We sell boxed kits to labs and schools that teach robots by showing them a task by hand.
We need a pair of 3D-printed servo robot arms for the bench: a person moves one, and the other copies it and does the work.

1. Volume: 5,000 pairs a year. Cost aim: 500 dollars a pair, without power supplies.
2. We run a farm of filament printers with beds 220 mm square. There is no money for moulds, and bench staff have only hand tools. Customers must be able to make a broken structural piece again themselves.
3. The working arm is rated for 500 g, close to its base.
4. Its gripping point must reach 380 mm from the axis on which the arm turns. It takes objects from above and from the front, turns 90° to each side, and rolls its hand 140° each way.
5. Its joints run free at 200°/s or more, to keep up with a person.
6. It copies joint for joint, with angles read in steps of 0.2° or finer.
7. The gripper opens 100 mm at its tips. A customer's camera bracket screws on beside it with two M3 screws, 8.1 mm apart.
8. The guided arm moves easily in one hand, and a finger of that hand works the gripper. It bears 50 N from the hand and 30 N from the finger.
9. Each arm's fixed part, with its electronics, stands within 130 x 130 mm. Customers hold it down with their own table clamps or with 4 mm screws.
10. The pair weighs 1.8 kg at most, without supplies and clamps.
11. Each arm has a USB-C socket. A pull of 20 N on its plug must loosen nothing.
12. We stock the adapters: 12 V 5 A for the working arm and 7.4 V 3 A for the guided one. Plugs are 5.5 x 2.1 mm, centre positive.
13. Use is indoors, dry, at 15 to 30 °C.

**Design reasoning**

**What 500 g asks of a light arm**

1. *Load case.* 500 g weighs 4.9 N. At 380 mm from the turning axis, about 350 mm from the shoulder, it asks 4.9 x 0.35 = 1.7 N m, and the arm's own weight adds up to about 0.9 N m. The brief wants the full load only close to the base, so I size continuous torque for that and leave full reach to lighter objects.

2. *Five arm axes and a gripper.* Pan, shoulder, elbow, wrist pitch and wrist roll bring the hand to an object from above or from the front. A sixth arm axis would put another 55 g servo near the wrist. At 270 mm from the shoulder that costs 0.055 x 9.81 x 0.27 = 0.15 N m, and the brief doesn't need it.

3. *One servo size, driving directly.* All twelve joints use the STS3215 bus servo: 55 g, with metal gears and a 12-bit encoder on its output (360/4096 = 0.088° a step). At 12 V and 345:1 it gives 0.98 N m rated, 2.94 N m stalled and 270°/s free. Two servos on the shoulder would give 1.96 N m rated, still short of the 2.6 N m at 380 mm, and would add mass and cost. Belts would add pulleys and bearings. One bought servo size serves the cost aim best.

4. *Link lengths.* Shoulder to elbow is √(112.6² + 28²) = 116 mm, elbow to wrist 135 mm, and wrist to gripping point 159 mm. That makes 410 mm from the shoulder. The shoulder stands 30 mm ahead of the pan axis, so the reach is 440 mm.

**Torque, axis by axis (working arm)**

- Pan: its axis is vertical, so weight asks no torque of it; only the arm's acceleration does.
- Shoulder and elbow: with 500 g held 130 mm from the shoulder, hand down, I estimate 1 N m each, 2% over the rating. At 240 mm each needs up to 1.95 N m, for lifts of seconds.
- Wrist pitch: hand level, 4.9 x 0.159 = 0.78 N m, plus about 0.12 N m of own weight. That is 0.90 of the 0.98 N m rated, too close to call until the hand has been weighed.
- Roll: the gripping point lies 8 mm off the axis, so 0.04 N m.
- Jaw: with friction assumed at 0.3 on two faces, the squeeze is 4.9/0.6 = 8.2 N. At 74 mm that is 0.61 N m.

**Carrying a servo joint in printed plastic**

5. *Forks on two discs.* On pan, shoulder, elbow, wrist pitch and jaw, the next link is a fork. One cheek is screwed to the splined horn. The other is screwed to an idler disc on the boss at the servo's back, so the shaft isn't bent. Four M3 x 6 screws a side pass a floor of 3.6 mm (3.2 mm in the jaw) and take at least 2.1 mm of thread. Roll has no room for a second disc and overhangs its horn.

6. *Pockets take the torque.* Each servo lies in a pocket with about 0.1 mm of play a side. Small tapping screws keep it from sliding out. Slide-on motor holders close the open seats of servos 1, 2 and 4.

7. *Hollow links.* Upper arm and forearm are 24 mm deep, with 1.2 mm skins and 0.9 mm cross ribs every 6 mm. At stall one fork cheek takes all the torque. The forearm's is a box 10 x 24 mm with I ≈ 5,100 mm⁴, so 2,940 x 12/5,100 ≈ 7 MPa before its edges are rounded. PLA bears several times that along its layers.

8. *Roll stop.* Two lugs end the roll at -157° and 163°, so the lead can't wind up. At stall they meet with 2.94/0.02075 = 142 N on 2.7 x 4.5 mm, about 12 MPa.

**Two hands on one chain**

9. *Same chain for both arms.* Equal link lengths let the working arm copy angles directly. Nine printed designs, the board plate and eight from base to wrist, also serve both arms.

10. *The guided arm's gears.* It runs with torque off, so lower ratios make it easy to move: 191:1 on pan and elbow, 147:1 from the wrist on. The shoulder keeps 345:1, whose friction helps to carry the arm.

11. *Gripper.* A pivoting jaw sits straight on its servo. It turns 110°, so its tip, 84.7 mm from the axis, opens 2 x 84.7 x sin 55° = 139 mm. Parallel sliding jaws would need guides and a rack. The price is that the jaws aren't parallel on wide objects.

12. *Handle and trigger.* A pistol grip hangs on a tapered dovetail, and a finger loop turns the sixth servo.

**Leads, plugs and a small footprint**

13. *Board upright behind the tower.* A plate 42 mm wide laid flat behind the 87 mm base would make 129 mm and leave no room for leads. Upright, everything ends 89 mm behind the pan axis, 115 mm deep in all. The plate slides into a dovetail, and a latch takes the pull of the plugs.

14. *One bus chain.* Six flat leads run from the board through servos 1 to 6. Past the base they run outside the links, and four of them lie under printed clips. A loop at each of the five arm joints holds the slack: 86 mm at the pan for a need of 80.

15. *Current.* A servo draws 2.7/2.94 = 0.92 A per N m. Lead 1 feeds all six through plugs rated at 3 A, so a resettable fuse on the board holds 3 A. That is 36 W continuous. The adapter's 60 W serves peaks.

16. *Voltage guard.* Both adapters have the same plug, and 12 V is 1.6 times what the guided arm's servos are made for. A chip on that arm's board cuts the supply off above 9 V, which lies well clear of both adapters. On the working arm's board a plain link takes its place.

17. *Stop button.* Turning torque off over the bus needs a computer that still answers, and pulling the plug takes a hand close behind the arm. So a latching button sits in the 12 V adapter's cord, 0.6 m from the arm's jack, with contacts for 5 A DC. It comes in the box, but isn't in the model yet. Pressed, it cuts all six servos. Once they fall silent, the program must send no angles until the person starts it anew; that lock has still to be written.

**Making**

All structural pieces are printed in PLA, which suits a dry room and prints on customers' machines. There are 23 prints a pair. Moulding would be cheaper per piece at this volume, but it needs tools we can't buy and other shapes, since these pieces are thick and have no draft.

- Base: on its back, with the servo pocket open.
- Shoulder: on its front face.
- Three motor holders: on a rim, with fitting walls upright.
- Upper arm, forearm and both jaws: layers along their length.
- Wrist: on its open left end, with a gabled pocket that needs no support.
- Leader holder upright, grip on its top, trigger on its cheek, board plate on the board's side.
- Driver board: FR4, soldered; its fuse, USB chip and regulator aren't drawn yet.
- Bought: servos, horns, screws, spacers, leads, connectors, voltage guard and stop button.

**Assembly and service**

1. Address the servos. Fit splined horns and leads to all but servo 5, which gets its own in the wrist. Idler discs go on just before their forks.
2. Build each board onto its plate.
3. Screw servo 5 into the wrist, fit its horn and leads, then screw on the hand from inside, before servo 6 fills it. Add the grip where there is one, servo 6, then jaw or trigger.
4. Put servo 1 into the base; add its holder, the plate and the shoulder.
5. Add servo 2, upper arm, servo 3, forearm and servo 4, each with its holder where it has one.
6. Slide on the wrist, lay the leads in their clips, clamp down and calibrate.

Screws free any servo. A rod through the hand's floor pushes out servo 6.

**Check against the brief**

- Volume: 115,000 prints a year; farm capacity still to be planned.
- Cost: not costed; the parts have to be priced against the 500 dollars before release. One servo size, shared links and no separate bearings serve it; printing works against it.
- Printers and spares: met; the longest piece is 142 mm, the beds 220 mm. Hand tools: enough for the screws, but the boards have to come ready soldered.
- 500 g close to the base: not shown; estimated just over rated torque at 130 mm, with no reserve; to be tested. If weighing the links confirms the sum, shoulder and elbow need a relief spring or stronger servos. At 240 mm about 100 g can be held for good. At full reach 500 g asks the stall torque.
- Reach: met, 440 mm for 380. Approach from above and from the front: met, the wrist pitches 99° down and 95° up; beyond about 30 + 116 + 135 = 281 mm the hand can't stand upright. Turn: met, 110° each way for 90°. Roll: met, at least 157° for 140°.
- Free speed: met, 270°/s for 200°/s.
- Angle steps: met, 0.088° for 0.2°. Gear backlash of 0.5° to 0.9° at the shoulder alone can move the tip 6 mm.
- Opening: met, 139 mm for 100. Camera: met, two M3 nut pockets 8.1 mm apart; its mass comes off the payload.
- Ease of guiding, 50 N and 30 N: to be tested. Halfway down the grip, 50 N bends the roll servo's shaft with 50 x 0.052 = 2.6 N m; its strength has to be worked out first.
- Footprint: met, 111 x 115 mm within 130 x 130. Clamping: met, wings and 5 mm holes for 4 mm screws.
- Mass: met by estimate, 1.47 kg of 1.8, of which the servos are 660 g. The stop button and its cord add about 0.1 kg.
- USB-C: met, a socket on each arm. Adapters: the jacks fit, but the board's circuit, not drawn yet, must take plus from the centre pin, and the working arm can draw only 36 W of its adapter's 60 W for good. The 12 V plug also fits the guided arm, where the voltage guard keeps it from the 7.4 V servos. 20 N on the plug: to be tested.
- Indoor use: met at 30 °C by PLA, which softens near 60 °C; whether a hard-worked servo's heat softens its pocket is to be tested, and if it does, that piece needs PETG. There are no seals.
- Stopping: by the button in the 12 V cord, open until button and restart lock exist and are tested.
- Holding the arm with its power cut: missed. An unpowered arm has only gear friction to hold it, and may sink. Before release a test must show how the working arm sinks with 500 g once the button is pressed; if it drops, a brake or a spring that holds it has to be worked out. The model has neither.

design.py (build123d, millimetres) builds the pieces and their assembly, and ends with product, the parts list, where each made piece names the folder of its shop programs. Its other words: bodies: what moves as one, the first standing still; joins: how the copies of a body hold; joints: a tree, each at 0 in the pose drawn; stops: copies that meet at the end of a range; cables: drawn only; order: each copy with the way it comes from, and how far; show: about six seconds of the product at work; stands: false if it is held, hung or bolted down; mounted: what a wall, door or bench holds; yearly: how many are made in a year; spec: the ratings, loads, sizes and flows of such a product; drives: what moves each axis; tools: tool points with their payload. Part 1 of 3:

FILE: design.py
"""SO-101 teleoperation pair: a white leader arm with grip and trigger, and an orange follower arm with jaws."""
import math
from functools import cache

from build123d import *

# ---- The chain. Each link has its origin on the axis that drives it: x along it, y to the arm's left.
PAN_SERVO_Z = 46.3
AXIS_2 = (30.4, 0, 119)  # in the shoulder
AXIS_3 = (112.6, 0, -28)  # in the upper arm
AXIS_4 = (134.9, 0, 5.2)  # in the forearm
AXIS_5 = (61.1, 0, 0)  # in the wrist
AXIS_6 = (23.4, 0, 20.2)  # in the hand
GRIP_POINT = (98, 0, -8)  # in the hand

# Where each arm stands (x, y, heading), and the angle of each link to the one before it.
STANDS = {"leader": (-75, 0, -60), "follower": (60, 35.5, -152.5)}
ANGLES = {"leader": (-9, 194.8, -131, -88.7, 13.7, 0), "follower": (19.8, 190.8, -140.9, -98.4, 11.5, -12.3)}
AXES = ("pan", "shoulder", "elbow", "wrist pitch", "wrist roll", "jaw")
# The servos have no stops. The roll ends on two lugs; the other axes end where printed pieces meet, beyond these angles.
TRAVEL = ((-110, 110), (-10, 195), (-180, 14), (-99, 95), (-157, 163))
JAW_TRAVEL = 110

# ---- Servo STS3215: origin on its axis at half thickness, x toward its tail, z toward its spline.
SERVO_NOSE, SERVO_TAIL, SERVO_HALF = 10.11, 35.11, 12.36
SERVO_FLAT, SERVO_STEP, SERVO_CROWN = 14.5, 16, 17.5
SERVO_STEP_X, SERVO_CORNER, SERVO_SEAMS = 6.2, 2.6, (-5, 8)
FRONT_CROWN, BACK_CROWN = (11, 34, 7), (20.5, 30.2, 9)  # from x, to x, half width
FRONT_LUG, BACK_LUG, NEAR_LUG, LUG_Y = 29, 32.75, 8.3, 10.25  # the case's screw holes
LUG_PILOT, LUG_DEPTH = 1.5, 5.5
SPLINE_D, SPLINE_ROOT, SPLINE_TEETH, SPLINE_TOP = 5.9, 5.3, 25, 17.4
JOURNAL_D, JOURNAL_Z = 6, 8  # the shaft's length inside the case
IDLER_BOSS_D, IDLER_BOSS_L, IDLER_SEAT = 6, 3.4, 15  # the boss stands on a low shoulder
IDLER_ROOT_D, IDLER_ROOT_L = 6.08, 0.6  # its root grips a disc that is pushed on hub outward
CASE_SCREWS, CASE_SCREW_Y, LABEL_RIM, PANEL_DEEP = ((-7.3, SERVO_FLAT), (32.7, SERVO_STEP)), 9.6, 2, 0.2
SOCKET_X, SOCKET_Y, SOCKET_FLOOR = 14.5, 5, 8.7
PLUG_L, PLUG_W, PLUG_H, PLUG_KEY, PLUG_GRIP = 8.8, 3.4, 7.8, 0.9, 0.02  # Molex 5264, 3 poles at 2.5
WIRE_D, WIRE_PITCH, PIN_PITCH = 1.4, 1.45, 2.5

# ---- Horns: four M3 on a circle of 14.
HORN_D, HORN_FACE, HORN_PLATE, HORN_HIGH, HUB_D = 19.95, 18.5, 2.5, 4.5, 9
IDLER_PLATE, IDLER_HIGH, IDLER_BORE = 2.1, 3.1, 6.05
IDLER_RELIEF = 6.5  # hub inward, as in a fork, the disc clears the boss's root and turns freely
CENTRE_HEAD_D, CENTRE_HEAD_H = 4.5, 1.3  # the centre screw's head is small and low, so that a fork slides over it
HORN_PCD = 14
HORN_HOLES = [(HORN_PCD / 2 * math.cos(math.radians(a)), HORN_PCD / 2 * math.sin(math.radians(a))) for a in (45, 135, 225, 315)]

# ---- What all printed links share.
FIT = 0.1  # each side of a servo in its pocket
SLIDE = 0.15  # each side of a sleeve or dovetail
LEAD_IN = 0.6
M3_CLEAR, M3_BORE, M3_FLOOR = 3.2, 6.1, 3.6  # the floors under the screws' heads
HEAD_SLOT, HEAD_DEEP = CENTRE_HEAD_D + 0.4, CENTRE_HEAD_H + 0.3
HEAD_GROOVE = [(HEAD_SLOT / 2, 0), (HEAD_SLOT / 2, HEAD_DEEP / 2), ((HEAD_SLOT - HEAD_DEEP) / 2, HEAD_DEEP)]  # half width at each depth
GROOVE_FLARE = [(-7, 1), (-16, 1.9)]  # from x to x the groove's mouth widens by these factors
TAP_CLEAR, TAP_BORE, TAP_FLOOR, TAP_PILOT = 2.2, 4.2, 1.9, 1.6  # the floor leaves the screws 2 diameters in the case
LINK_R, LINK_EDGE, FORK_IN, FORK_OUT, LINK_HALF = 12, 5, 20, 31.6, 24
WINDOW_HALF, WINDOW_EDGE = 10.5, 2
CLIP_L, SHORT_CLIP_L, CLIP_HALF, CLIP_H = 10, 6.5, 6.3, 3.9
CLIP_WAY, CLIP_WAY_H, CLIP_GAP, CLIP_EDGE = 3.6, 2.3, 1, 0.5
DOT_D = 1.5
# A link is a skin round 15 % infill. Its long hollows are printed with whole cross ribs of that share in place of the slicer's grid
SKIN, PAD_SKIN, INFILL = 1.2, 1.8, 0.15
CELL_START, CELL_PITCH = 10, 6
CELL_RIB = INFILL * CELL_PITCH

# ---- Base.
BASE_BACK, BASE_FRONT, BASE_HALF, BASE_TOP, WING_TOP, RIB_H = -61.5, 25.5, 55.5, 72, 17.5, 2.4
WING = [(BASE_BACK, 43), (-46, 43), (-25, BASE_HALF), (-15.5, BASE_HALF), (BASE_FRONT, 32.5), (BASE_FRONT, 25), (6, 14), (-17.5, 10.5)]
RIB_PITCH, RIB_W, RIB_RAMP, RIB_COUNT = 14, 2.6, 3, 7
TABLE_HOLES, TABLE_HOLE_D, TABLE_BORE_D, TABLE_BORE_DEEP = [(18.5, 29), (-54.5, 32)], 5, 9, 5
GRID_FIRST, GRID_ALONG, GRID_ACROSS = (-20.5, 50), (9.8, -5.2), (-8.1, -4.9)
GRID_ROWS, GRID_L, GRID_W = [(0, 4), (0, 5), (0, 5), (0, 4), (1, 4)], 8, 5.3
GRID_NICK, WING_EDGE = (3, 4), 2.5  # this diamond only nicks the wing's round edge
GRID_TIP = 0.8  # the diamonds' points are as blunt as the nozzle leaves them
TOWER_KINK, TOWER_LEDGE = -39.5, 39
TOWER_FOOT = [(BASE_BACK, 22.8), (TOWER_KINK, 22.8), WING[-1]]
TOWER_HEAD = [(BASE_BACK, 20), (TOWER_KINK, 20), (-25, 14.2)]
TOWER_NOSE = [(-19, 10.6), (-14.3, 4)]
FOOT_BACK, FOOT_FRONT, FOOT_HALF, FOOT_TOP, FOOT_R, FOOT_EDGE = -19, 11.5, 15, 15, 5.5, 0.5  # the foot between the wings, under axis 1
FOOT_WAY = 20.2  # across the flats of the driver's way through it to the lower horn screws
SHAFT_X, SHAFT_D = -44.5, 15
TUNNEL_Z, TUNNEL_HALF, BACK_WINDOW_HALF = (10, 27), 7, 11  # the leads' way through the tower
LEAD_GROOVE = (-27, 21)  # back and floor of lead 2's groove under servo 1, behind the sweep of the shoulder's cheek
STORE = [(-56, 18), (TOWER_KINK, 18), (-20, TUNNEL_HALF)]  # room for the leads' spare length
HOLDER_BACK, HOLDER_FRONT, HOLDER_HALF, HOLDER_NOSE_HALF = -66.5, 13, 23.5, 14.6
HOLDER_TOP, BAND_TOP, HOLDER_HIGH_END, HOLDER_SCREW = 71, 60, -32, (-50, 49.5)
HOLDER_CLIP = (-27.5, 49.5)
DOVETAIL_Z, DOVETAIL_NECK, DOVETAIL_WIDE, DOVETAIL_DEEP = 51, 15, 18.4, 3.2  # the plate's slot

# ---- Board and its plate: x up, y to the arm's left, z backward.
PLATE_L, PLATE_W, PLATE_T, PLATE_R, PLATE_Z = 51, 42, 4, 7, 53
PLATE_BORE, PLATE_BORE_DEEP, RIDGE_HALF = 5.6, 2.4, 20
NOTCH_Y, NOTCH_W, NOTCH_DEEP = 3, 7, 3.5  # the folded upper arm lands on the plate's top edge, and lead 1 lies below it in this notch
LATCH_ROOT, LATCH_RAMP, LATCH_TIP, LATCH_T, LATCH_BARB, LATCH_SLIT = -8, 8, 14, 1.8, 0.9, 1.2  # the latch in the plate's ridge
BOARD_L, BOARD_W, BOARD_T, BOARD_R, BOARD_HOLE_D = 42, 33, 1.6, 2, 2.7
BOARD_PITCH = (37, 28)
BOARD_HOLES = [(x * BOARD_PITCH[0] / 2, y * BOARD_PITCH[1] / 2) for x in (-1, 1) for y in (-1, 1)]
SPACER_L, SPACER_AF = 6, 5  # screwed from both ends
JACK_AT, TERMINAL_AT, USB_AT = (10.3, 3.8), (-0.4, 11.8), (-9.9, 13.4)
JACK_PINS, JACK_PIN_D = [(0, 0), (0, 6), (-4.7, 3)], 1.6
BUS_AT = [(10, -9.9), (-1.5, -9.9)]
BUS_MOUTH, BUS_DEEP, BUS_H = 6.6, 5.2, 4.9
GUARD_AT, GUARD_L, GUARD_W, GUARD_H = (-0.4, 1), 4, 3, 0.9  # the leader's voltage guard, between the power inlets and the bus sockets

# ---- Shoulder and the two sleeves.
SHOULDER_FRONT, SHOULDER_HALF, SHOULDER_BOTTOM, SHOULDER_CHEEK_TOP, SEAT_TOP = 46.4, 21, 18.3, 74, 101
SPINE = [(24.5, 5), (40.5, SHOULDER_HALF), (SHOULDER_FRONT, SHOULDER_HALF)]
CHEEK_FLARE, CHIN = (15, SPINE[1][0]), ((34, SHOULDER_BOTTOM), (SHOULDER_FRONT, 28.5))
CHEEK_ROUND, CHEEK_LEAD_IN = 2, 1
CHEEK_ROOTS = (32.5, 62.5)  # the cheeks thicken to these heights at the spine
LEDGE, LEDGE_H, LEDGE_RAMP = [(11.5, 2), (27, 14.8)], 1.5, 31  # the pointed ledge on the lower cheek, and where it starts to rise
SPINE_FOOT = 4  # the spine spreads by this onto the ledge
FRONT_DOTS, FRONT_DOTS_Z = 25, 49.5
SLEEVE_WALL, SLEEVE_R, SEAT_EDGE = 3, 7.5, 6.8  # the link's walls end SEAT_EDGE past the servo's middle
DIAMOND, DIAMOND_PITCH, DIAMOND_ROWS = 5.2, 8.33, 10
SHOULDER_SLEEVE_HALF, WRIST_SLEEVE_HALF, WRIST_SLEEVE = 26, 27, (90.5, 117.5)
PLUG_NOTCH_HALF, PLUG_NOTCH_DEEP = 11, 1.5

# ---- Upper arm and forearm.
UPPER_END, UPPER_TAPER, UPPER_SLANT = 130, (57, 85.5), 0.96
UPPER_ARCH, UPPER_WINDOW, UPPER_CLIP = (22, 53), 72, 21
FORE_END, FORE_TAPER, FORE_ARCH, FORE_WINDOW, FORE_CLIP = 117.5, (40.5, 51), (25, 53), 63, 17
FORE_OUT, FORE_STEP, FORE_STEP_HALF = 30, 8.5, 27.5
TAIL_WALL, RIB_GAP = 4.7, 8.5  # the walls round servos 3 and 4

# ---- Wrist.
WRIST_HALF, WRIST_IN, WRIST_T, WRIST_BACK, WRIST_FRONT, WRIST_END = 28, 19.3, 15, 23.8, 62.4, 35.3
WRIST_FLARE, WRIST_THROAT = (11, 31), [(WRIST_BACK, -8), (28.5, -WRIST_IN)]
WRIST_BOW = [(WRIST_FRONT, 18), (51, -13), (33, -WRIST_HALF)]
WRIST_EYE = [(14.3, -WRIST_T), (14.3, -11.5), (12, -7.5), (13, -4.5), (18, -4.5), (19, -7.5), (16.7, -11.5), (16.7, -WRIST_T)]
WRIST_TAPER = [(-12, WRIST_T), (-WRIST_HALF, 10.5)]  # y, z: the top falls toward the right side
GABLE_BACK = [(28.5, -8), (36.5, -WRIST_HALF)]  # the gable's rear wall in plan, behind which a ledge stops the servo
HORN_WINDOW = 14  # the front wall reaches in to this y, and carries the roll's lug on its whole root
WRIST_SLOTS, WRIST_CLIP = (0, 14), (39, -5.5)
WRIST_SLOT = [(36.5, 13), (40, 16.8), (31.3, 25.8), (27.6, 26.7), (27.8, 22.5)]

# The roll's stop: a lug on the wrist and one on the hand, between these radii. Angles count from the arm's left toward the top.
STOP_RADII, STOP_GAP, WRIST_STOP = (18.5, 23), 0.5, (24, 40)
HAND_STOP = (WRIST_STOP[1] - TRAVEL[4][0], WRIST_STOP[0] + 360 - TRAVEL[4][1])

# ---- Hands.
PALM_BACK, PALM_FRONT, PALM_HALF, PALM_TOP, PALM_BOTTOM, PALM_CORNER = 5, 37.8, 24, 29.5, -35, 11
JAW_SECTION = ((PALM_HALF, -13), (15.5, -27), (15.5, PALM_BOTTOM))
HOLDER_SECTION = ((PALM_HALF, -13), (11, PALM_BOTTOM))
PALM_RIM, PALM_NOTCH, PALM_CHEEK = -6, 8.2, ((11, 13.5), (PALM_FRONT, 1))
PALM_EDGE, PALM_BOSS_D, PILOT_DEEP, PALM_CLIP_Z = 2.8, 23, 1, 3
PALM_BOSS_EDGE = 0.5  # the boss's rim is bevelled, and turns clear of the crown of servo 5
PALM_PLATE = AXIS_6[0] - SERVO_HALF - FIT
PALM_BEVEL, CHEEK_EDGE, GUSSET_HALF = ((28.5, PALM_HALF), (PALM_FRONT, 20.5)), 1.5, 4
CAMERA_HOLES, PUSH_HOLE_D = (-4.5, 3.6), 10
NUT_AF, NUT_DEEP = 5.7, 2.6  # pockets for ISO 4032 M3 nuts
FINGER = [(PALM_FRONT - 2, 15.4, PALM_BOTTOM), (43.5, 13, PALM_BOTTOM), (102.5, 4.6, -13), (104.3, 3.9, -11.8), (105, 2.9, -10.6)]  # x, half width, back
FINGER_STEPS = [(44, -15.5), (65, -14), (85, -12), (95, -10), (FINGER[-1][0], -8)]  # each pad ends at x, at height z
FINGER_DOT_PITCH = 9.3
PAD_DOT_FIRST, PAD_DOT_PITCH = 40.5, 10.5
DOT_DEEP = 0.6  # in the finger's back and pads
FINGER_ROOFS = [(4, -16.8), (7, -15.6), (8, -13.6)]  # the hollow's roof, up to each of these ribs
JAW_R, JAW_HALF, JAW_BELLY, JAW_THROAT, JAW_THROAT_R = 10.6, 24, -10, 16, 4
JAW_FLOOR, JAW_BORE, JAW_HEAD_D, JAW_HEAD_H, JAW_HEEL_STEP = 3.2, 5.4, 5, 1.7, 0.6  # jaw and trigger have small-headed screws, which lie sunk
JAW_DOT_PITCH = 10
JAW_BACK = 6  # the slope of its back, in degrees
JAW_FORK = [(8, JAW_HALF), (22, 22)]  # x, half width: the cheeks close in toward the shoulders
JAW_ROOT, JAW_KNEE = (26, 11.6), 61
JAW_SHOULDER_R, JAW_ROOT_R, JAW_BEND_R = 3.5, 4, 10
JAW_TIP, JAW_TIP_BACK, JAW_TIP_R = (84, 4.4), -6, 3.5
JAW_STEPS = [(64, -7), (74, -8.7), (JAW_TIP[0], -10.5)]
FINGER_EDGE = 2.5
TONGUE_TOP, TONGUE_BOTTOM, TONGUE_OUT, TONGUE_NECK, TONGUE_WIDE = -PALM_NOTCH, -30.4, 6, 6, 11  # the grip's dovetail at its lower end
TONGUE_TAPER, TONGUE_DRAW = 6, 0.5  # degrees on each flank, and the room under it into which the screw draws the wedge tight
GRIP_SCREW_X, TONGUE_FLOOR = PALM_FRONT + 2.8, 4
GRIP_SCREW_L = 10  # it keeps 2 diameters in the grip wherever the printed wedge comes to rest
GRIP_HALF, GRIP_EDGE, GRIP_TOP = 12.5, 8, -15
GRIP_FRONT = [(61, GRIP_TOP), (77, -33), (89.5, -52), (94.5, -71), (93.5, -87)]
GRIP_HEEL, GRIP_BACK = (82, -97), [(67.5, -92), (61, -73), (54, -54), (46.5, -43)]
TRIGGER_R, TRIGGER_BACK = 10.6, 19.5  # its hub, and the slope in degrees of the one face that runs over cheek, bar and loop
TRIGGER_IN, TRIGGER_OUT = HORN_FACE + 1.6, HORN_FACE + 6.6  # its cheek, in whole layers
TRIGGER_EDGE, TRIGGER_PAD, BAR_R = 1, 9.7, 1.3
TRIGGER_BAR, TRIGGER_ROOF, TRIGGER_HOLLOW, TRIGGER_KNEE = (15.5, 22), -3.6, 18, -16
LOOP_HALF, LOOP_EDGE, LOOP_BROW = 6, 1.7, 43
LOOP_OUT = [(49, -22, 15), (37, -33.5, 8.5)]  # x, z, radius
LOOP_EYE = [(36, -27.5, 5), (43.5, -20.5, 8), (40, -8.5, 6), (25, TRIGGER_ROOF, 10)]
LIP_X, LIP_Z, LIP_R = 14.5, (-22.5, -15.3), 2.3  # the loop's lower arm ends in a round lip
WEB_BACK, WEB_T, WEB_ROWS = 14.8, 1.3, ((7, 2.3), (4, -19))  # the thin web that closes the loop; half width at each height
BRACE = [(12.5, TRIGGER_ROOF + 1), (17, -19)]  # y, z: the free edge of the brace between the bars

ALONG_Y = (0, 1, 0)


# ================================================================ Features that several pieces share
def block(x0, x1, y0, y1, z0, z1):
    return Solid.make_box(x1 - x0, y1 - y0, z1 - z0, Plane(origin=(x0, y0, z0)))


def side(y):
    """A sketch plane at y, seen from the arm's right: x along the link, z up."""
    return Plane.XZ.offset(-y)


def both_sides(half):
    """A whole outline from the points of its left half."""
    return [*half, *((x, -y) for x, y in reversed(half))]


def outline(points, plane=Plane.XY, corners=None):
    """A polygon; corners gives a radius for all of them, or a radius for each point named."""
    if sum(a[0] * b[1] - b[0] * a[1] for a, b in zip(points, [*points[1:], points[0]])) < 0:
        points = points[::-1]
    with BuildSketch() as s:
        Polygon(*points, align=None)
        for point, radius in (corners.items() if isinstance(corners, dict) else [(p, corners) for p in points if corners]):
            fillet(s.vertices().sort_by_distance((*point, 0))[0], radius)
    return plane * s.sketch


def rounded_outline(rows, plane=Plane.XY):
    """A polygon from rows (x, y, radius of that corner)."""
    return outline([row[:2] for row in rows], plane, {row[:2]: row[2] for row in rows if row[2]})


def on_line(a, b, x):
    return x, a[1] + (b[1] - a[1]) * (x - a[0]) / (b[0] - a[0])


def sloped(radius, angle, x):
    """The height at x of a face that leaves a hub at a tangent and falls at this angle."""
    return radius / math.cos(math.radians(angle)) - x * math.tan(math.radians(angle))


def tangent_point(radius, angle):
    return radius * math.sin(math.radians(angle)), radius * math.cos(math.radians(angle))


def teardrop(d, tip, plane):
    """A lying hole's section, with its point toward the top of the print; a plain circle if tip is None."""
    with BuildSketch() as s:
        Circle(d / 2)
        if tip is not None:
            Rectangle(d / 2, d / 2, rotation=tip - 45, align=Align.MIN)
    return plane * s.sketch


def seat(origin, x, z):
    return Location(Plane(origin=origin, x_dir=x, z_dir=z))


OVER = Rot(180, 0, 0)  # from a servo's spline side to its idler side
# Each servo in the link that holds it, and its horns in the link that it drives.
SERVO_SEATS = [
    seat((0, 0, PAN_SERVO_Z), (-1, 0, 0), (0, 0, 1)),
    seat(AXIS_2, (0, 0, -1), (0, -1, 0)),
    seat(AXIS_3, (0, 0, 1), (0, -1, 0)),
    seat(AXIS_4, (-1, 0, 0), (0, -1, 0)),
    seat((AXIS_5[0] - HORN_FACE, 0, 0), (0, 1, 0), (1, 0, 0)),
    seat(AXIS_6, (0, 0, -1), (0, 1, 0)),
]
HORN_SEATS = [
    seat((0, 0, PAN_SERVO_Z), (1, 0, 0), (0, 0, 1)),
    *[seat((0, 0, 0), (1, 0, 0), (0, -1, 0))] * 3,
    seat((-HORN_FACE, 0, 0), (0, 0, 1), (1, 0, 0)),
    seat((0, 0, 0), (1, 0, 0), (0, 1, 0)),
]
PLATE_SEAT = seat((HOLDER_BACK, 0, PLATE_Z), (0, 0, 1), (-1, 0, 0))
BOARD_SEAT = PLATE_SEAT * Pos(0, 0, PLATE_T + SPACER_L)


@cache
def servo_room(mouth):
    """The pocket for a servo that goes in tail first, with a lead-in where its mouth lies."""
    half, thick = SERVO_HALF + FIT, SERVO_STEP + FIT
    with BuildPart() as room:
        add(block(-SERVO_NOSE - 5, SERVO_TAIL + FIT, -half, half, -thick, thick))
        add(block(0, FRONT_CROWN[1] + 0.3, -FRONT_CROWN[2] - 0.3, FRONT_CROWN[2] + 0.3, 0, SERVO_CROWN + 0.3))
        add(block(0, BACK_CROWN[1] + 0.2, -BACK_CROWN[2] - 0.2, BACK_CROWN[2] + 0.2, -SERVO_CROWN - 0.2, 0))
        for x, more in ((mouth - LEAD_IN, 2 * LEAD_IN), (mouth + LEAD_IN, 0)):
            with BuildSketch(Plane.YZ.offset(x)):
                Rectangle(2 * (half + more), 2 * (thick + more))
        loft()
    return room.part


def plug_notch(mouth):
    """A pocket's rim is lower where the servo's plugs stand."""
    return block(mouth - 1, mouth + PLUG_NOTCH_DEEP, -PLUG_NOTCH_HALF, PLUG_NOTCH_HALF, -LINK_HALF - 4, 0)


@cache
def lug_bores(reach, tip=None, back=True):
    """Holes and counterbores for the tapping screws that go into a servo's case."""
    with BuildPart() as bores:
        for way, x in ((1, FRONT_LUG), (-1, BACK_LUG))[:1 + back]:
            for y in (-LUG_Y, LUG_Y):
                face = Plane(origin=(x, y, way * SERVO_STEP), x_dir=(1, 0, 0), z_dir=(0, 0, way))
                extrude(teardrop(TAP_CLEAR, None, face), TAP_FLOOR + FIT)
                extrude(teardrop(TAP_BORE, tip and tip * way, face.offset(TAP_FLOOR + FIT)), reach - SERVO_STEP)
    return bores.part


@cache
def horn_boss(inside=FORK_IN):
    """The pad on which a cheek meets its horn; its cone leads the fork on."""
    with BuildPart() as boss:
        with Locations((0, 0, HORN_FACE)):
            Cone(HORN_D / 2 - 0.5, HORN_D / 2 + 1, inside - HORN_FACE, align=(Align.CENTER, Align.CENTER, Align.MIN))
    return boss.part


@cache
def horn_bores(splined, tip=None, floor=M3_FLOOR, bore=M3_BORE):
    """Four counterbored M3 holes; over a splined horn also the way for its centre screw and driver."""
    with BuildPart() as bores:
        for x, y in HORN_HOLES:
            face = Plane(origin=(x, y, HORN_FACE))
            extrude(teardrop(M3_CLEAR, None, face), floor)
            extrude(teardrop(bore, tip, face.offset(floor)), 14)
        if splined:
            extrude(teardrop(M3_CLEAR, None, Plane.XY.offset(HORN_FACE)), 18)
            # The fork slides over the centre screw's head along a groove with a flared mouth and 0.2 of play a side
            head = [(0, HORN_FACE), *((r, HORN_FACE + z) for r, z in HEAD_GROOVE), (0, HORN_FACE + HEAD_DEEP)]
            revolve(outline(head, Plane.XZ), Axis.Z)
            groove = [*head[1:-1], *((-r, z) for r, z in reversed(head[1:-1]))]
            loft([outline([(y * wider, z) for y, z in groove], Plane.YZ.offset(x)) for x, wider in ((0, 1), *GROOVE_FLARE)], ruled=True)
    return bores.part


def heel_relief():
    """The round end of the jaw's cheek is a step lower, but for a tongue between two heads."""
    x = HORN_HOLES[1][0]
    with BuildPart() as relief:
        extrude(outline(both_sides([(-LINK_R, LINK_R), (x, LINK_R), (x, 2.4), (x - 2, 0.6)]), Plane.XY.offset(JAW_HALF - JAW_HEEL_STEP)), 5)
    return relief.part


@cache
def clip(length=CLIP_L, root=1.0):
    """Two hooks with blunt ends that hold a flat lead against a face at z = 0; the lead runs along x."""
    hook = [(CLIP_WAY, -root), (CLIP_HALF, -root), (CLIP_HALF, CLIP_H), (CLIP_GAP, CLIP_H), (CLIP_GAP, CLIP_WAY_H), (CLIP_WAY, CLIP_WAY_H)]
    with BuildPart() as hooks:
        extrude(outline(hook, Plane.YZ, {hook[2]: 1.5}), length / 2, both=True)
        chamfer([e for f in hooks.faces().filter_by(Axis.X) for e in f.edges() if e.center().Z > -root + 0.01], CLIP_EDGE)
        mirror(about=Plane.XZ)
    return hooks.part


def roll_lug(x0, x1, angles):
    """A lug of the roll's stop, about the x axis; its flanks are radial, so that two lugs meet face to face."""
    inner, outer = STOP_RADII
    with BuildPart() as lug:
        revolve(outline([(x0, inner), (x1, inner), (x1, outer), (x0, outer)], Plane.XY.rotated((angles[0], 0, 0))), Axis.X, angles[1] - angles[0])
    return lug.part


def arch(straight, apex, nose):
    """The opening of a fork, in plan: straight cheeks, then a pointed arch with a round nose."""
    flank = 26
    point = apex + nose * (1 / math.sin(math.radians(flank)) - 1)
    knee = point - FORK_IN / math.tan(math.radians(flank))
    knee = max(knee, straight)
    return outline([(-20, FORK_IN), (knee, FORK_IN), (point, 0), (knee, -FORK_IN), (-20, -FORK_IN)], corners={(point, 0): nose})


def side_edges(part, inside, end):
    """The edges where a link's two outer sides meet its top, its bottom and its round end."""
    rim = lambda e: all(abs(math.hypot(min(p.X, 0), p.Z) - LINK_R) < 1e-4 for p in (e @ 0, e @ 0.5, e @ 1))
    return [e for e in part.edges() if rim(e) and min(abs((e @ t).Y) for t in (0, 0.5, 1)) > inside and e.center().X < end - 1e-3]


def link_profile(end):
    """A link from the side: round about its driving axis, square at its far end."""
    with BuildSketch(Plane.XZ) as s:
        Circle(LINK_R)
        Rectangle(end, 2 * LINK_R, align=(Align.MIN, Align.CENTER))
    return s.sketch


def opening_edges(part, x0, x1, half):
    """The top and bottom edges of an opening through a link."""
    return [e for e in part.edges() if all(abs(abs(p.Z) - LINK_R) < 1e-4 and x0 - 1e-3 < p.X < x1 and abs(p.Y) < half + 1e-3 for p in (e @ 0, e @ 0.5, e @ 1))]


def inset(sketch, by):
    return offset(sketch, -by, kind=Kind.INTERSECTION, mode=Mode.PRIVATE)


def cells(core, start, pitch=CELL_PITCH):
    """A hollow, less the whole ribs that tie its skins together and carry its roof."""
    count = math.ceil(start.to_local_coords(core).bounding_box().max.Z / pitch - 0.5)
    with BuildPart() as hollow:
        add(core)
        with Locations(*[start.offset(k * pitch) for k in range(1, count)]):
            Box(100, 200, INFILL * pitch, mode=Mode.SUBTRACT)
    return hollow.part


def link_cells(plan, openings, end):
    """The hollow of a flat link, from its horns to its servo's pocket; plan gives the link's outline at a height."""
    roof, flank = LINK_R - SKIN, LINK_R - LINK_EDGE
    with BuildPart() as core:
        loft([inset(outline(plan(z), Plane.XY.offset(z)), SKIN + abs(z) - flank) for z in (-roof, -flank, flank, roof)], ruled=True)
        add(block(CELL_START, end - CELL_RIB, -40, 40, -LINK_R, LINK_R), mode=Mode.INTERSECT)
        for opening in openings:  # their walls thicken under their rounded edges
            walls = [(-LINK_R, 2 * SKIN), (SKIN - roof, SKIN), (roof - SKIN, SKIN), (LINK_R, 2 * SKIN)]
            loft([Pos(0, 0, z) * inset(opening, -wall) for z, wall in walls], ruled=True, mode=Mode.SUBTRACT)
        add(block(CELL_START, end, -CELL_RIB / 2, CELL_RIB / 2, -LINK_R, LINK_R), mode=Mode.SUBTRACT)  # a web along the waist
    return cells(core.part, Plane.YZ.offset(CELL_START))


def link_window(start, end):
    corners = both_sides([(start, WINDOW_HALF), (end, WINDOW_HALF)])
    return outline(corners, corners={p: WINDOW_HALF - 0.5 if p[0] == start else 3 for p in corners})


# ================================================================ Printed pieces
def make_base():
    plan = both_sides(WING)
    with BuildPart() as base:
        # Two wings for the table clamps, on ribs.
        extrude(outline(plan, corners={p: 3 for p in plan if BASE_BACK < p[0] != WING[-1][0]}), WING_TOP)
        top = base.edges().group_by(Axis.Z)[-1]
        fillet([e for e in top if e.center().X > BASE_BACK + 1 and abs(e.center().Y) > 1], WING_EDGE)
        for k in range(RIB_COUNT - 1):
            back, front = BASE_FRONT - (k + 1) * RIB_PITCH, BASE_FRONT - k * RIB_PITCH - RIB_W
            extrude(outline([(back, 0), (front, 0), (front - RIB_RAMP, RIB_H), (back, RIB_H)], Plane.XZ), 60, both=True, mode=Mode.SUBTRACT)
        add(block(BASE_BACK, 0, -14, 14, 0, RIB_H), mode=Mode.SUBTRACT)
        for diamonds, depth in (([(row, k) for row, span in enumerate(GRID_ROWS) for k in range(*span)], WING_TOP), ([GRID_NICK], WING_EDGE - 0.2)):
            with BuildSketch(Plane.XY.offset(WING_TOP)):
                for row, k in diamonds:
                    x, y = (GRID_FIRST[i] + k * GRID_ALONG[i] + row * GRID_ACROSS[i] for i in (0, 1))
                    with Locations((x, y), (x, -y)):
                        Polygon(*both_sides([(GRID_L / 2, GRID_TIP / 2), (0, GRID_W / 2), (-GRID_L / 2, GRID_TIP / 2)]))
            extrude(amount=-depth, mode=Mode.SUBTRACT)
        with Locations(*[(x, way * y, WING_TOP) for x, y in TABLE_HOLES for way in (1, -1)]):
            CounterBoreHole(TABLE_HOLE_D / 2, TABLE_BORE_D / 2, TABLE_BORE_DEEP)
        # A foot with round corners stands between the wings, under the shoulder's lower cheek.
        foot = both_sides([(FOOT_BACK, FOOT_HALF), (FOOT_FRONT, FOOT_HALF)])
        with BuildPart() as sole:
            extrude(outline(foot, corners={p: FOOT_R for p in foot if p[0] == FOOT_FRONT}), FOOT_TOP)
            chamfer([e for e in sole.edges().group_by(Axis.Z)[-1] if e.center().X > FOOT_BACK + 1], FOOT_EDGE)
            extrude(outline([(FOOT_BACK, 0), (FOOT_BACK + RIB_RAMP, 0), (FOOT_BACK, RIB_H)], Plane.XZ), FOOT_HALF, both=True, mode=Mode.SUBTRACT)
            with BuildSketch():
                RegularPolygon(FOOT_WAY / 2, 8, major_radius=False, rotation=22.5)
            extrude(amount=FOOT_TOP, mode=Mode.SUBTRACT)
        # The tower that holds servo 1, narrowed above a ledge for the holder.
        extrude(outline(both_sides(TOWER_FOOT), Plane.XY.offset(RIB_H)), TOWER_LEDGE - RIB_H)
        head = both_sides(TOWER_HEAD + TOWER_NOSE)
        extrude(outline(head, Plane.XY.offset(TOWER_LEDGE), {p: 7 for p in head if p[0] > -20}), BASE_TOP - TOWER_LEDGE)
        with Locations((SHAFT_X, 0, BASE_TOP)):
            Hole(SHAFT_D / 2, BASE_TOP - TUNNEL_Z[0])
        fillet([e for e in base.edges().group_by(Axis.Z)[-1] if e.center().X > BASE_BACK + 1], 2)
        # Below its mouth the shaft has a roof that prints without support
        roof = both_sides([(SHAFT_X + SHAFT_D / 2 * math.sqrt(0.5), SHAFT_D / 2 * math.sqrt(0.5) + 0.1), (SHAFT_X + SHAFT_D / 2 + 0.3, 2.9)])
        extrude(outline(roof, Plane.XY.offset(TUNNEL_Z[0])), BASE_TOP - 6 - TUNNEL_Z[0], mode=Mode.SUBTRACT)
        add(SERVO_SEATS[0] * servo_room(-TOWER_FOOT[-1][0]), mode=Mode.SUBTRACT)
        add(block(TOWER_HEAD[-1][0], 0, -20, 20, PAN_SERVO_Z - SERVO_STEP - FIT, PAN_SERVO_Z + SERVO_STEP + FIT), mode=Mode.SUBTRACT)
        add(SERVO_SEATS[0] * lug_bores(50), mode=Mode.SUBTRACT)
        # The leads' way from under the servo to the window in the back.
        add(block(BASE_BACK, 0, -TUNNEL_HALF, TUNNEL_HALF, *TUNNEL_Z), mode=Mode.SUBTRACT)
        extrude(outline(both_sides(STORE), Plane.XY.offset(TUNNEL_Z[0])), TUNNEL_Z[1] - TUNNEL_Z[0], mode=Mode.SUBTRACT)
        # Lead 2 leaves to the left in a groove under the servo, and so never passes the corner on which the shoulder closes.
        roof = PAN_SERVO_Z - SERVO_STEP - FIT
        groove = [(0, LEAD_GROOVE[1]), LEAD_GROOVE, (LEAD_GROOVE[0], roof), (0, roof)]
        extrude(outline(groove, side(-TUNNEL_HALF), {LEAD_GROOVE: 2.5}), 30, dir=ALONG_Y, mode=Mode.SUBTRACT)
        window = both_sides([(BASE_BACK, BACK_WINDOW_HALF), (SHAFT_X - 5, BACK_WINDOW_HALF), (SHAFT_X, BACK_WINDOW_HALF - 5)])
        extrude(outline(window, Plane.XY.offset(TUNNEL_Z[0])), TOWER_LEDGE - 4 - TUNNEL_Z[0], mode=Mode.SUBTRACT)
        for way in (1, -1):
            with Locations(seat((HOLDER_SCREW[0], way * TOWER_HEAD[0][1], HOLDER_SCREW[1]), (1, 0, 0), (0, way, 0))):
                Hole(TAP_PILOT / 2, 6)
    return base.part


HOLDER_SLOPE = math.degrees(math.atan2(HOLDER_HALF - HOLDER_NOSE_HALF, HOLDER_FRONT - TOWER_KINK))
HOLDER_CLIP_SEAT = Pos(TOWER_KINK, HOLDER_HALF, HOLDER_CLIP[1]) * Rot(0, 0, -HOLDER_SLOPE) * seat((HOLDER_CLIP[0] - TOWER_KINK, 0, 0), (0, 0, 1), ALONG_Y)
HOLDER_SCREW_Y = TOWER_HEAD[0][1] + FIT + 1.6


def dovetail(play=0.0, raised=0.0):
    """The plate's ridge, seen from the side in the base's coordinates."""
    neck, wide, floor = DOVETAIL_NECK / 2 + play, DOVETAIL_WIDE / 2 + play, HOLDER_BACK + DOVETAIL_DEEP
    return [(x, DOVETAIL_Z + z + raised * (z > 0)) for x, z in both_sides([(HOLDER_BACK, neck), (floor - 0.8, wide), (floor + play, wide)])]


def make_base_motor_holder():
    plan = both_sides([(HOLDER_BACK, HOLDER_HALF), (TOWER_KINK, HOLDER_HALF), (HOLDER_FRONT, HOLDER_NOSE_HALF)])
    half, nose = SERVO_HALF + SLIDE, SERVO_NOSE + SLIDE
    room = both_sides([(BASE_BACK - SLIDE, TOWER_HEAD[0][1] + FIT), (TOWER_KINK + SLIDE, TOWER_HEAD[1][1] + FIT), (TOWER_HEAD[2][0] + SLIDE, TOWER_HEAD[2][1] + SLIDE),
                       (TOWER_HEAD[2][0] + 4, half), (nose - SERVO_CORNER + 0.5, half), (nose, half - SERVO_CORNER + 0.5)])
    with BuildPart() as holder:
        extrude(outline(plan, Plane.XY.offset(TOWER_LEDGE), {p: 4.5 for p in plan if p[0] > 0}), HOLDER_TOP - TOWER_LEDGE)
        extrude(outline([(HOLDER_HIGH_END, 80), (HOLDER_HIGH_END, BAND_TOP), (20, BAND_TOP), (20, 80)], Plane.XZ, {(HOLDER_HIGH_END, BAND_TOP): 2}), 30, both=True, mode=Mode.SUBTRACT)
        chamfer([e for e in holder.edges() if e.bounding_box().min.Z > BAND_TOP - 0.01 and abs(e.center().Y) > 1 or e.center().X > HOLDER_FRONT - 0.01 and e.center().Z > BAND_TOP - 0.01], 0.8)
        extrude(outline(room, Plane.XY.offset(TOWER_LEDGE)), 40, mode=Mode.SUBTRACT)
        # The plate's slot is open on the left, and has blunt lips and a notch for its latch.
        extrude(outline(dovetail(SLIDE), side(-RIDGE_HALF - SLIDE)), 50, dir=ALONG_Y, mode=Mode.SUBTRACT)
        add(block(HOLDER_BACK, HOLDER_BACK + 1, -RIDGE_HALF - SLIDE, 30, DOVETAIL_Z - DOVETAIL_NECK / 2 - 0.5, DOVETAIL_Z + DOVETAIL_NECK / 2 + 0.5), mode=Mode.SUBTRACT)
        extrude(outline(dovetail(SLIDE, LATCH_BARB), side(LATCH_RAMP)), LATCH_TIP + 3 * SLIDE - LATCH_RAMP, dir=ALONG_Y, mode=Mode.SUBTRACT)
        for way in (1, -1):
            face = Plane(origin=(HOLDER_SCREW[0], way * HOLDER_SCREW_Y, HOLDER_SCREW[1]), x_dir=(0, 0, 1), z_dir=(0, way, 0))
            extrude(teardrop(TAP_BORE, None, face), 5, mode=Mode.SUBTRACT)
            extrude(teardrop(TAP_CLEAR, None, face), -3, mode=Mode.SUBTRACT)
        add(HOLDER_CLIP_SEAT * clip())
    return holder.part


def make_board_plate():
    ridge = [(z - PLATE_Z, HOLDER_BACK - x) for x, z in dovetail()]
    (neck, _), (wide, knee), (_, crest) = ridge[:3]
    back = neck - LATCH_T
    barb = lambda low, high: [(back, PLATE_T), (low, PLATE_T), (low, 0), (high, knee), (high, crest), (back, crest)]
    with BuildPart() as plate:
        with BuildSketch():
            RectangleRounded(PLATE_L, PLATE_W, PLATE_R)
            with Locations((PLATE_L / 2, NOTCH_Y)):
                add(outline(both_sides([(-NOTCH_DEEP, NOTCH_W / 2), (1, NOTCH_W / 2 + NOTCH_DEEP + 1)])), mode=Mode.SUBTRACT)
        extrude(amount=PLATE_T)
        chamfer(plate.edges().filter_by(Axis.Z, reverse=True), 0.5)
        extrude(outline(ridge, Plane.XZ), RIDGE_HALF, both=True)
        # The latch holds against the pull of the plugs; with the board off, a screwdriver in its slit frees it.
        add(block(back - LATCH_SLIT, wide + 0.2, LATCH_ROOT, LATCH_TIP + LATCH_SLIT, crest, PLATE_T), mode=Mode.SUBTRACT)
        add(block(back, neck, LATCH_ROOT, LATCH_RAMP, crest, PLATE_T))
        full = barb(neck + LATCH_BARB, wide + LATCH_BARB)
        loft([outline(barb(neck, neck + 0.1), side(LATCH_RAMP)), outline(full, side(LATCH_TIP - 1.5)), outline(full, side(LATCH_TIP))], ruled=True)
        with Locations(Plane.XY.rotated((180, 0, 0))), Locations(*BOARD_HOLES):
            CounterBoreHole(BOARD_HOLE_D / 2, PLATE_BORE / 2, PLATE_BORE_DEEP)
    return plate.part


def make_shoulder():
    cheek = both_sides([(0, LINK_R), (CHEEK_FLARE[0], LINK_R), (CHEEK_FLARE[1], SHOULDER_HALF), (SHOULDER_FRONT, SHOULDER_HALF)])
    fronts = {(SHOULDER_FRONT, y): 4 for y in (SHOULDER_HALF, -SHOULDER_HALF)}
    below, above, root = PAN_SERVO_Z - HORN_FACE, PAN_SERVO_Z + FORK_IN, SPINE[1][0]
    ledge = below + LEDGE_H
    with BuildPart() as shoulder:
        # The fork round servo 1.
        with BuildSketch(Plane.XY.offset(SHOULDER_BOTTOM)):
            Circle(LINK_R)
            add(outline(cheek, corners={**fronts, (CHEEK_FLARE[0], LINK_R): 10, (CHEEK_FLARE[0], -LINK_R): 10}))
        extrude(amount=SHOULDER_CHEEK_TOP - SHOULDER_BOTTOM)
        extrude(outline([*CHIN, (SHOULDER_FRONT, SHOULDER_BOTTOM)], Plane.XZ), 30, both=True, mode=Mode.SUBTRACT)
        rims = [e for e in shoulder.edges().filter_by(Axis.Z, reverse=True) if abs(e.center().Y) > 1 or e.center().X < 0]
        fillet([e for e in rims if e.center().Z < CHIN[1][1] + 0.01], CHEEK_ROUND)
        fillet([e for e in shoulder.edges().group_by(Axis.Z)[-1] if e.center().X < root], CHEEK_ROUND)
        with BuildSketch(Plane.XY.offset(SHOULDER_CHEEK_TOP)):  # under the seat the upper cheek's edge stays square
            add(outline(cheek, corners=fronts))
            with Locations((AXIS_2[0] - SEAT_EDGE, 0)):
                Rectangle(50, 50, align=(Align.MAX, Align.CENTER), mode=Mode.SUBTRACT)
        extrude(amount=-CHEEK_ROUND - 1)
        with BuildPart(mode=Mode.SUBTRACT):
            extrude(outline([(-20, below), (LEDGE[1][0], below), (LEDGE[1][0], ledge), (LEDGE_RAMP, ledge), (root, CHEEK_ROOTS[0]), (root, CHEEK_ROOTS[1]),
                             (28, CHEEK_ROOTS[1]), (CHEEK_FLARE[0] + 2, above), (-20, above)], Plane.XZ), 30, both=True)
            extrude(outline(both_sides(SPINE)), above, mode=Mode.SUBTRACT)
        # The lower cheek is full up to its horn, with a lead-in; on it lie a pointed ledge and the spine's spread foot.
        chamfer([e for e in shoulder.edges().filter_by(GeomType.CIRCLE) if abs(e.center().Z - below) < 0.01 and e.center().X < 0], CHEEK_LEAD_IN)
        extrude(outline(both_sides(LEDGE), Plane.XY.offset(below)), LEDGE_H)
        with BuildPart():
            spread = Vector(-SPINE_FOOT, 0, ledge - CHEEK_ROOTS[0])
            extrude(outline(both_sides(SPINE), Plane.XY.offset(CHEEK_ROOTS[0])), spread.length, dir=spread)
            extrude(outline(cheek, corners=fronts), above, mode=Mode.INTERSECT)
        # The upright seat of servo 2.
        extrude(outline(both_sides([(AXIS_2[0] - SEAT_EDGE, SHOULDER_HALF), (SHOULDER_FRONT, SHOULDER_HALF)]), Plane.XY.offset(SHOULDER_CHEEK_TOP), fronts), SEAT_TOP - SHOULDER_CHEEK_TOP)
        chamfer(shoulder.edges().group_by(Axis.Z)[-1], LEAD_IN)
        add(SERVO_SEATS[1] * servo_room(AXIS_2[2] - SEAT_TOP), mode=Mode.SUBTRACT)
        add(SERVO_SEATS[1] * plug_notch(AXIS_2[2] - SEAT_TOP), mode=Mode.SUBTRACT)
        add(SERVO_SEATS[1] * lug_bores(30, -90), mode=Mode.SUBTRACT)
        add(HORN_SEATS[0] * horn_boss())
        for turn, splined in ((Location(), True), (OVER, False)):
            add(HORN_SEATS[0] * turn * horn_bores(splined, 180), mode=Mode.SUBTRACT)
        # The spine is hollow up to the seat, with a boss round each of the four pilot holes in its front.
        front, floor = seat((SHOULDER_FRONT, 0, FRONT_DOTS_Z), ALONG_Y, (1, 0, 0)), AXIS_2[2] - SERVO_TAIL - PAD_SKIN
        with BuildPart(mode=Mode.PRIVATE) as core:
            extrude(inset(outline(both_sides(SPINE), Plane.XY.offset(CHIN[1][1] + SKIN), fronts), SKIN), floor - CHIN[1][1] - SKIN)
            with Locations(front), GridLocations(FRONT_DOTS, FRONT_DOTS, 2, 2):
                Cylinder(DOT_D / 2 + SKIN, 2 * (4 + SKIN), mode=Mode.SUBTRACT)
        add(cells(core.part, Plane.XY.rotated((0, 0, 90)).offset(CHEEK_ROOTS[0] + 1)), mode=Mode.SUBTRACT)
        with Locations(front), GridLocations(FRONT_DOTS, FRONT_DOTS, 2, 2):
            Hole(DOT_D / 2, 4)
    return shoulder.part


def sleeve(start, end, wall_y, link_half, link_edge, half, first_row, clip_seat):
    """A motor holder in its servo's coordinates: it closes round the link's open seat and the servo in it."""
    low, high, inside = -SERVO_HALF - FIT, wall_y + SLIDE, link_half + SLIDE
    with BuildPart() as ring:
        with BuildSketch(Plane.YZ.offset(start)), Locations(((low + high) / 2, 0)):
            RectangleRounded(high - low + 2 * SLEEVE_WALL, 2 * half, SLEEVE_R)
        extrude(amount=end - start)
        chamfer(ring.edges().filter_by(Axis.X, reverse=True), LEAD_IN)
        room = [(-SEAT_EDGE - SLIDE, inside), (high, inside), (high, -inside), (-SEAT_EDGE - SLIDE, -inside)]
        extrude(outline(room, Plane.YZ.offset(start), {p: link_edge for p in room[1:3]}), end - start, mode=Mode.SUBTRACT)
        chamfer(ring.faces().sort_by(Axis.X)[-1].inner_wires()[0].edges(), LEAD_IN)
        add(clip_seat * clip(SHORT_CLIP_L, 2.8))
        add(servo_room(start), mode=Mode.SUBTRACT)
        add(plug_notch(start), mode=Mode.SUBTRACT)
        add(lug_bores(35, 180), mode=Mode.SUBTRACT)
        for y in (high - 1, low - SLEEVE_WALL):
            with BuildSketch(side(y)), Locations((first_row + DIAMOND_ROWS / 2, 0)), GridLocations(DIAMOND_ROWS, DIAMOND_PITCH, 2, 4):
                RegularPolygon(DIAMOND / 2, 4)
            extrude(amount=SLEEVE_WALL + 1, dir=ALONG_Y, mode=Mode.SUBTRACT)
    return ring.part


# The shoulder's clip sits aslant on the sleeve's rear left corner.
SLEEVE_CORNER = Pos(25.5, SLEEVE_R - SERVO_HALF - FIT - SLEEVE_WALL, SLEEVE_R - SHOULDER_SLEEVE_HALF)
SHOULDER_CLIP_SEAT = SLEEVE_CORNER * Rot(-30, 0, 0) * seat((0, 0, -SLEEVE_R), ALONG_Y, (0, 0, -1)) * Rot(0, 0, -30)
WRIST_SLEEVE_CLIP_SEAT = seat((AXIS_4[0] - 111, 4, -WRIST_SLEEVE_HALF), (-1, 0, 0), (0, 0, -1))


def make_shoulder_motor_holder():
    return sleeve(AXIS_2[2] - SEAT_TOP, AXIS_2[2] - SHOULDER_CHEEK_TOP, SHOULDER_FRONT - AXIS_2[0], SHOULDER_HALF, 4, SHOULDER_SLEEVE_HALF, 29, SHOULDER_CLIP_SEAT)


def make_wrist_motor_holder():
    return sleeve(AXIS_4[0] - WRIST_SLEEVE[1], AXIS_4[0] - WRIST_SLEEVE[0], LINK_R + AXIS_4[2], LINK_HALF, LINK_EDGE, WRIST_SLEEVE_HALF, 26, WRIST_SLEEVE_CLIP_SEAT)


UPPER_CLIP_SEAT = seat((UPPER_CLIP, FORK_OUT, 0), (1, 0, 0), ALONG_Y)
FORE_CLIP_SEAT = seat((FORE_CLIP, FORE_OUT, 0), (1, 0, 0), ALONG_Y)

def make_upper_arm():
    pocket = AXIS_3[0] - SERVO_HALF
    plan = lambda z: both_sides([(-20, FORK_OUT), (UPPER_TAPER[0] + UPPER_SLANT * z, FORK_OUT), (UPPER_TAPER[1] + UPPER_SLANT * z, LINK_HALF), (UPPER_END + 1, LINK_HALF)])
    openings = [arch(*UPPER_ARCH, 10), link_window(UPPER_WINDOW, pocket - TAIL_WALL)]
    with BuildPart() as arm:
        # The wide fork narrows along two slanted creases.
        loft([outline(plan(z), Plane.XY.offset(z)) for z in (-LINK_R - 1, LINK_R + 1)], ruled=True)
        extrude(link_profile(UPPER_END), 40, both=True, mode=Mode.INTERSECT)
        fillet(side_edges(arm, FORK_IN, UPPER_END), LINK_EDGE)
        chamfer(arm.faces().sort_by(Axis.X)[-1].edges(), 1)
        for opening in openings:
            extrude(opening, 20, both=True, mode=Mode.SUBTRACT)
        fillet(opening_edges(arm, 0, pocket, FORK_IN), WINDOW_EDGE)
        # Servo 3 stands in a pocket; the end walls are open in the middle, and the left wall is low by its plugs.
        add(SERVO_SEATS[2] * servo_room(-AXIS_3[2] - LINK_R), mode=Mode.SUBTRACT)
        add(block(pocket - 8, UPPER_END, -RIB_GAP, RIB_GAP, -LINK_R, AXIS_3[2] + SERVO_TAIL + FIT), mode=Mode.SUBTRACT)
        add(block(pocket, pocket + 2 * SERVO_HALF, 0, LINK_HALF, -LINK_R, -LINK_R + 2.5), mode=Mode.SUBTRACT)
        add(SERVO_SEATS[2] * lug_bores(30, 180), mode=Mode.SUBTRACT)
        for turn, splined, tip in ((Location(), True, -90), (OVER, False, 90)):
            add(HORN_SEATS[1] * turn * horn_boss())
            add(HORN_SEATS[1] * turn * horn_bores(splined, tip), mode=Mode.SUBTRACT)
        add(UPPER_CLIP_SEAT * clip())
        add(link_cells(plan, openings, pocket - TAIL_WALL), mode=Mode.SUBTRACT)
    return arm.part


def make_forearm():
    tail = AXIS_4[0] - SERVO_TAIL
    plan = both_sides([(-20, FORE_OUT), (FORE_TAPER[0], FORE_OUT), (FORE_TAPER[1], LINK_HALF), (FORE_END, LINK_HALF)])
    openings = [arch(*FORE_ARCH, 9), link_window(FORE_WINDOW, tail - TAIL_WALL)]
    with BuildPart() as arm:
        extrude(outline(plan), LINK_R, both=True)
        extrude(link_profile(FORE_END), 40, both=True, mode=Mode.INTERSECT)
        fillet(side_edges(arm, FORK_IN, FORE_END), LINK_EDGE)
        chamfer(arm.faces().sort_by(Axis.X)[-1].edges(), LEAD_IN)
        extrude(outline([(-20, 40), (-20, FORE_STEP_HALF - 2), (FORE_STEP - 1, FORE_STEP_HALF + 1), (FORE_STEP + 1, FORE_OUT), (FORE_STEP + 1, 40)]), 20, both=True, mode=Mode.SUBTRACT)
        for opening in openings:
            extrude(opening, 20, both=True, mode=Mode.SUBTRACT)
        fillet(opening_edges(arm, 0, tail, FORK_IN), WINDOW_EDGE)
        # Servo 4 lies in an open seat, which the wrist motor holder closes.
        add(SERVO_SEATS[3] * servo_room(AXIS_4[0] - FORE_END), mode=Mode.SUBTRACT)
        add(SERVO_SEATS[3] * plug_notch(AXIS_4[0] - FORE_END), mode=Mode.SUBTRACT)
        add(SERVO_SEATS[3] * lug_bores(30, -90), mode=Mode.SUBTRACT)
        for turn, splined, tip in ((Location(), True, 90), (OVER, False, -90)):
            add(HORN_SEATS[2] * turn * horn_boss())
            add(HORN_SEATS[2] * turn * horn_bores(splined, tip), mode=Mode.SUBTRACT)
        add(FORE_CLIP_SEAT * clip())
        add(link_cells(lambda z: plan, openings, tail - TAIL_WALL), mode=Mode.SUBTRACT)
    return arm.part


WRIST_CLIP_SEAT = seat((*WRIST_CLIP, WRIST_T), (1, 0, 0), (0, 0, 1))


def make_wrist():
    middle, nose, half, thick = AXIS_5[0] - HORN_FACE, SERVO_NOSE + FIT, SERVO_HALF + FIT, SERVO_STEP + FIT
    flare = both_sides([(0, LINK_R), (WRIST_FLARE[0], LINK_R), (WRIST_FLARE[1], WRIST_T), (WRIST_FRONT, WRIST_T)])
    with BuildPart() as wrist:
        # The fork's cheeks swell into the case for servo 5, whose right side is bowed.
        with BuildSketch(Plane.XZ):
            Circle(LINK_R)
            add(outline(flare, corners={p: 30 for p in flare if p[0] in WRIST_FLARE}))
        extrude(amount=WRIST_HALF, both=True)
        fillet([e for f in wrist.faces().filter_by(Axis.Y) for e in f.edges() if e.center().X < WRIST_FRONT - 1], 4.5)
        with BuildSketch():
            with BuildLine():
                Polyline(WRIST_BOW[2], (WRIST_BOW[2][0], -40), (70, -40), (70, WRIST_BOW[0][1]), WRIST_BOW[0])
                ThreePointArc(*WRIST_BOW)
            make_face()
            add(outline([(-20, WRIST_IN), (WRIST_BACK, WRIST_IN), *WRIST_THROAT, (-20, -WRIST_IN)]))
        extrude(amount=20, both=True, mode=Mode.SUBTRACT)
        extrude(outline([*WRIST_TAPER, (-WRIST_HALF, WRIST_T)], Plane.YZ), WRIST_FRONT, both=True, mode=Mode.SUBTRACT)
        # The pocket ends in a gable that prints without support, and breaks through the bow as a pointed window.
        with BuildPart(mode=Mode.SUBTRACT):
            extrude(outline([(-nose, half), (-nose - half, 0), (-nose, -half)], Plane.YZ), 70)
            extrude(outline([*GABLE_BACK, *((70, y) for x, y in reversed(GABLE_BACK))]), 20, both=True, mode=Mode.INTERSECT)
        add(block(WRIST_BACK, WRIST_FRONT, WRIST_BOW[0][1], WRIST_END, -WRIST_T, WRIST_T))
        add(block(WRIST_BACK, WRIST_FLARE[1] + 4, WRIST_THROAT[0][1], WRIST_END, -WRIST_T, WRIST_T))
        chamfer(wrist.faces().sort_by(Axis.Y)[-1].edges(), LEAD_IN)
        # Servo 5 slides in nose first from the left: grooves pass its crowns, shaft and idler boss.
        add(block(middle - thick, middle + thick, -nose, 40, -half, half), mode=Mode.SUBTRACT)
        add(block(middle, middle + SERVO_CROWN + 0.3, 0, 40, -FRONT_CROWN[2] - 0.3, FRONT_CROWN[2] + 0.3), mode=Mode.SUBTRACT)
        add(block(middle - SERVO_CROWN - 0.2, middle, 10, 40, -BACK_CROWN[2] - 0.2, BACK_CROWN[2] + 0.2), mode=Mode.SUBTRACT)
        add(block(WRIST_BACK, middle, -4, 40, -3.4, 3.4), mode=Mode.SUBTRACT)
        loft([outline([(middle + a * (thick + LEAD_IN + d), b * (half + LEAD_IN + d)) for a, b in ((-1, -1), (1, -1), (1, 1), (-1, 1))], side(WRIST_END + d)) for d in (-LEAD_IN, 0)], mode=Mode.SUBTRACT)
        # Windows for the plugs and the horn, and the slanted slots.
        add(block(WRIST_BACK, middle, 10, WRIST_IN - 1, -11, 11), mode=Mode.SUBTRACT)
        add(block(middle, 70, -nose, HORN_WINDOW, -half, half), mode=Mode.SUBTRACT)
        for shift in WRIST_SLOTS:
            extrude(outline([(x + shift, y) for x, y in WRIST_SLOT]), 20, both=True, mode=Mode.SUBTRACT)
        add(SERVO_SEATS[4] * lug_bores(30, None, False), mode=Mode.SUBTRACT)
        add(roll_lug(middle + thick, AXIS_5[0] + PALM_BACK - STOP_GAP, WRIST_STOP))
        for turn, splined in ((Location(), True), (OVER, False)):
            add(HORN_SEATS[3] * turn * horn_boss(WRIST_IN))
            add(HORN_SEATS[3] * turn * horn_bores(splined), mode=Mode.SUBTRACT)
        # The lead to servo 5 is slipped into an eye in the left cheek; the lead from it lies under a clip.
        extrude(outline(WRIST_EYE, side(WRIST_IN), {p: 1.5 for p in WRIST_EYE[2:6]}), 15, dir=ALONG_Y, mode=Mode.SUBTRACT)
        add(WRIST_CLIP_SEAT * clip())
    return wrist.part


PALM_CLIP_L = PALM_PLATE - PALM_BACK
PALM_CLIP_SEAT = seat((PALM_BACK + PALM_CLIP_L / 2, -PALM_HALF, PALM_CLIP_Z), (1, 0, 0), (0, -1, 0))


def palm_section(lower, x):
    section = [(PALM_HALF, PALM_TOP), *lower]
    section += [(-y, z) for y, z in reversed(section)]
    return outline(section, Plane.YZ.offset(x), {p: {PALM_TOP: PALM_CORNER, PALM_BOTTOM: 3.5}.get(p[1], 6) for p in section})
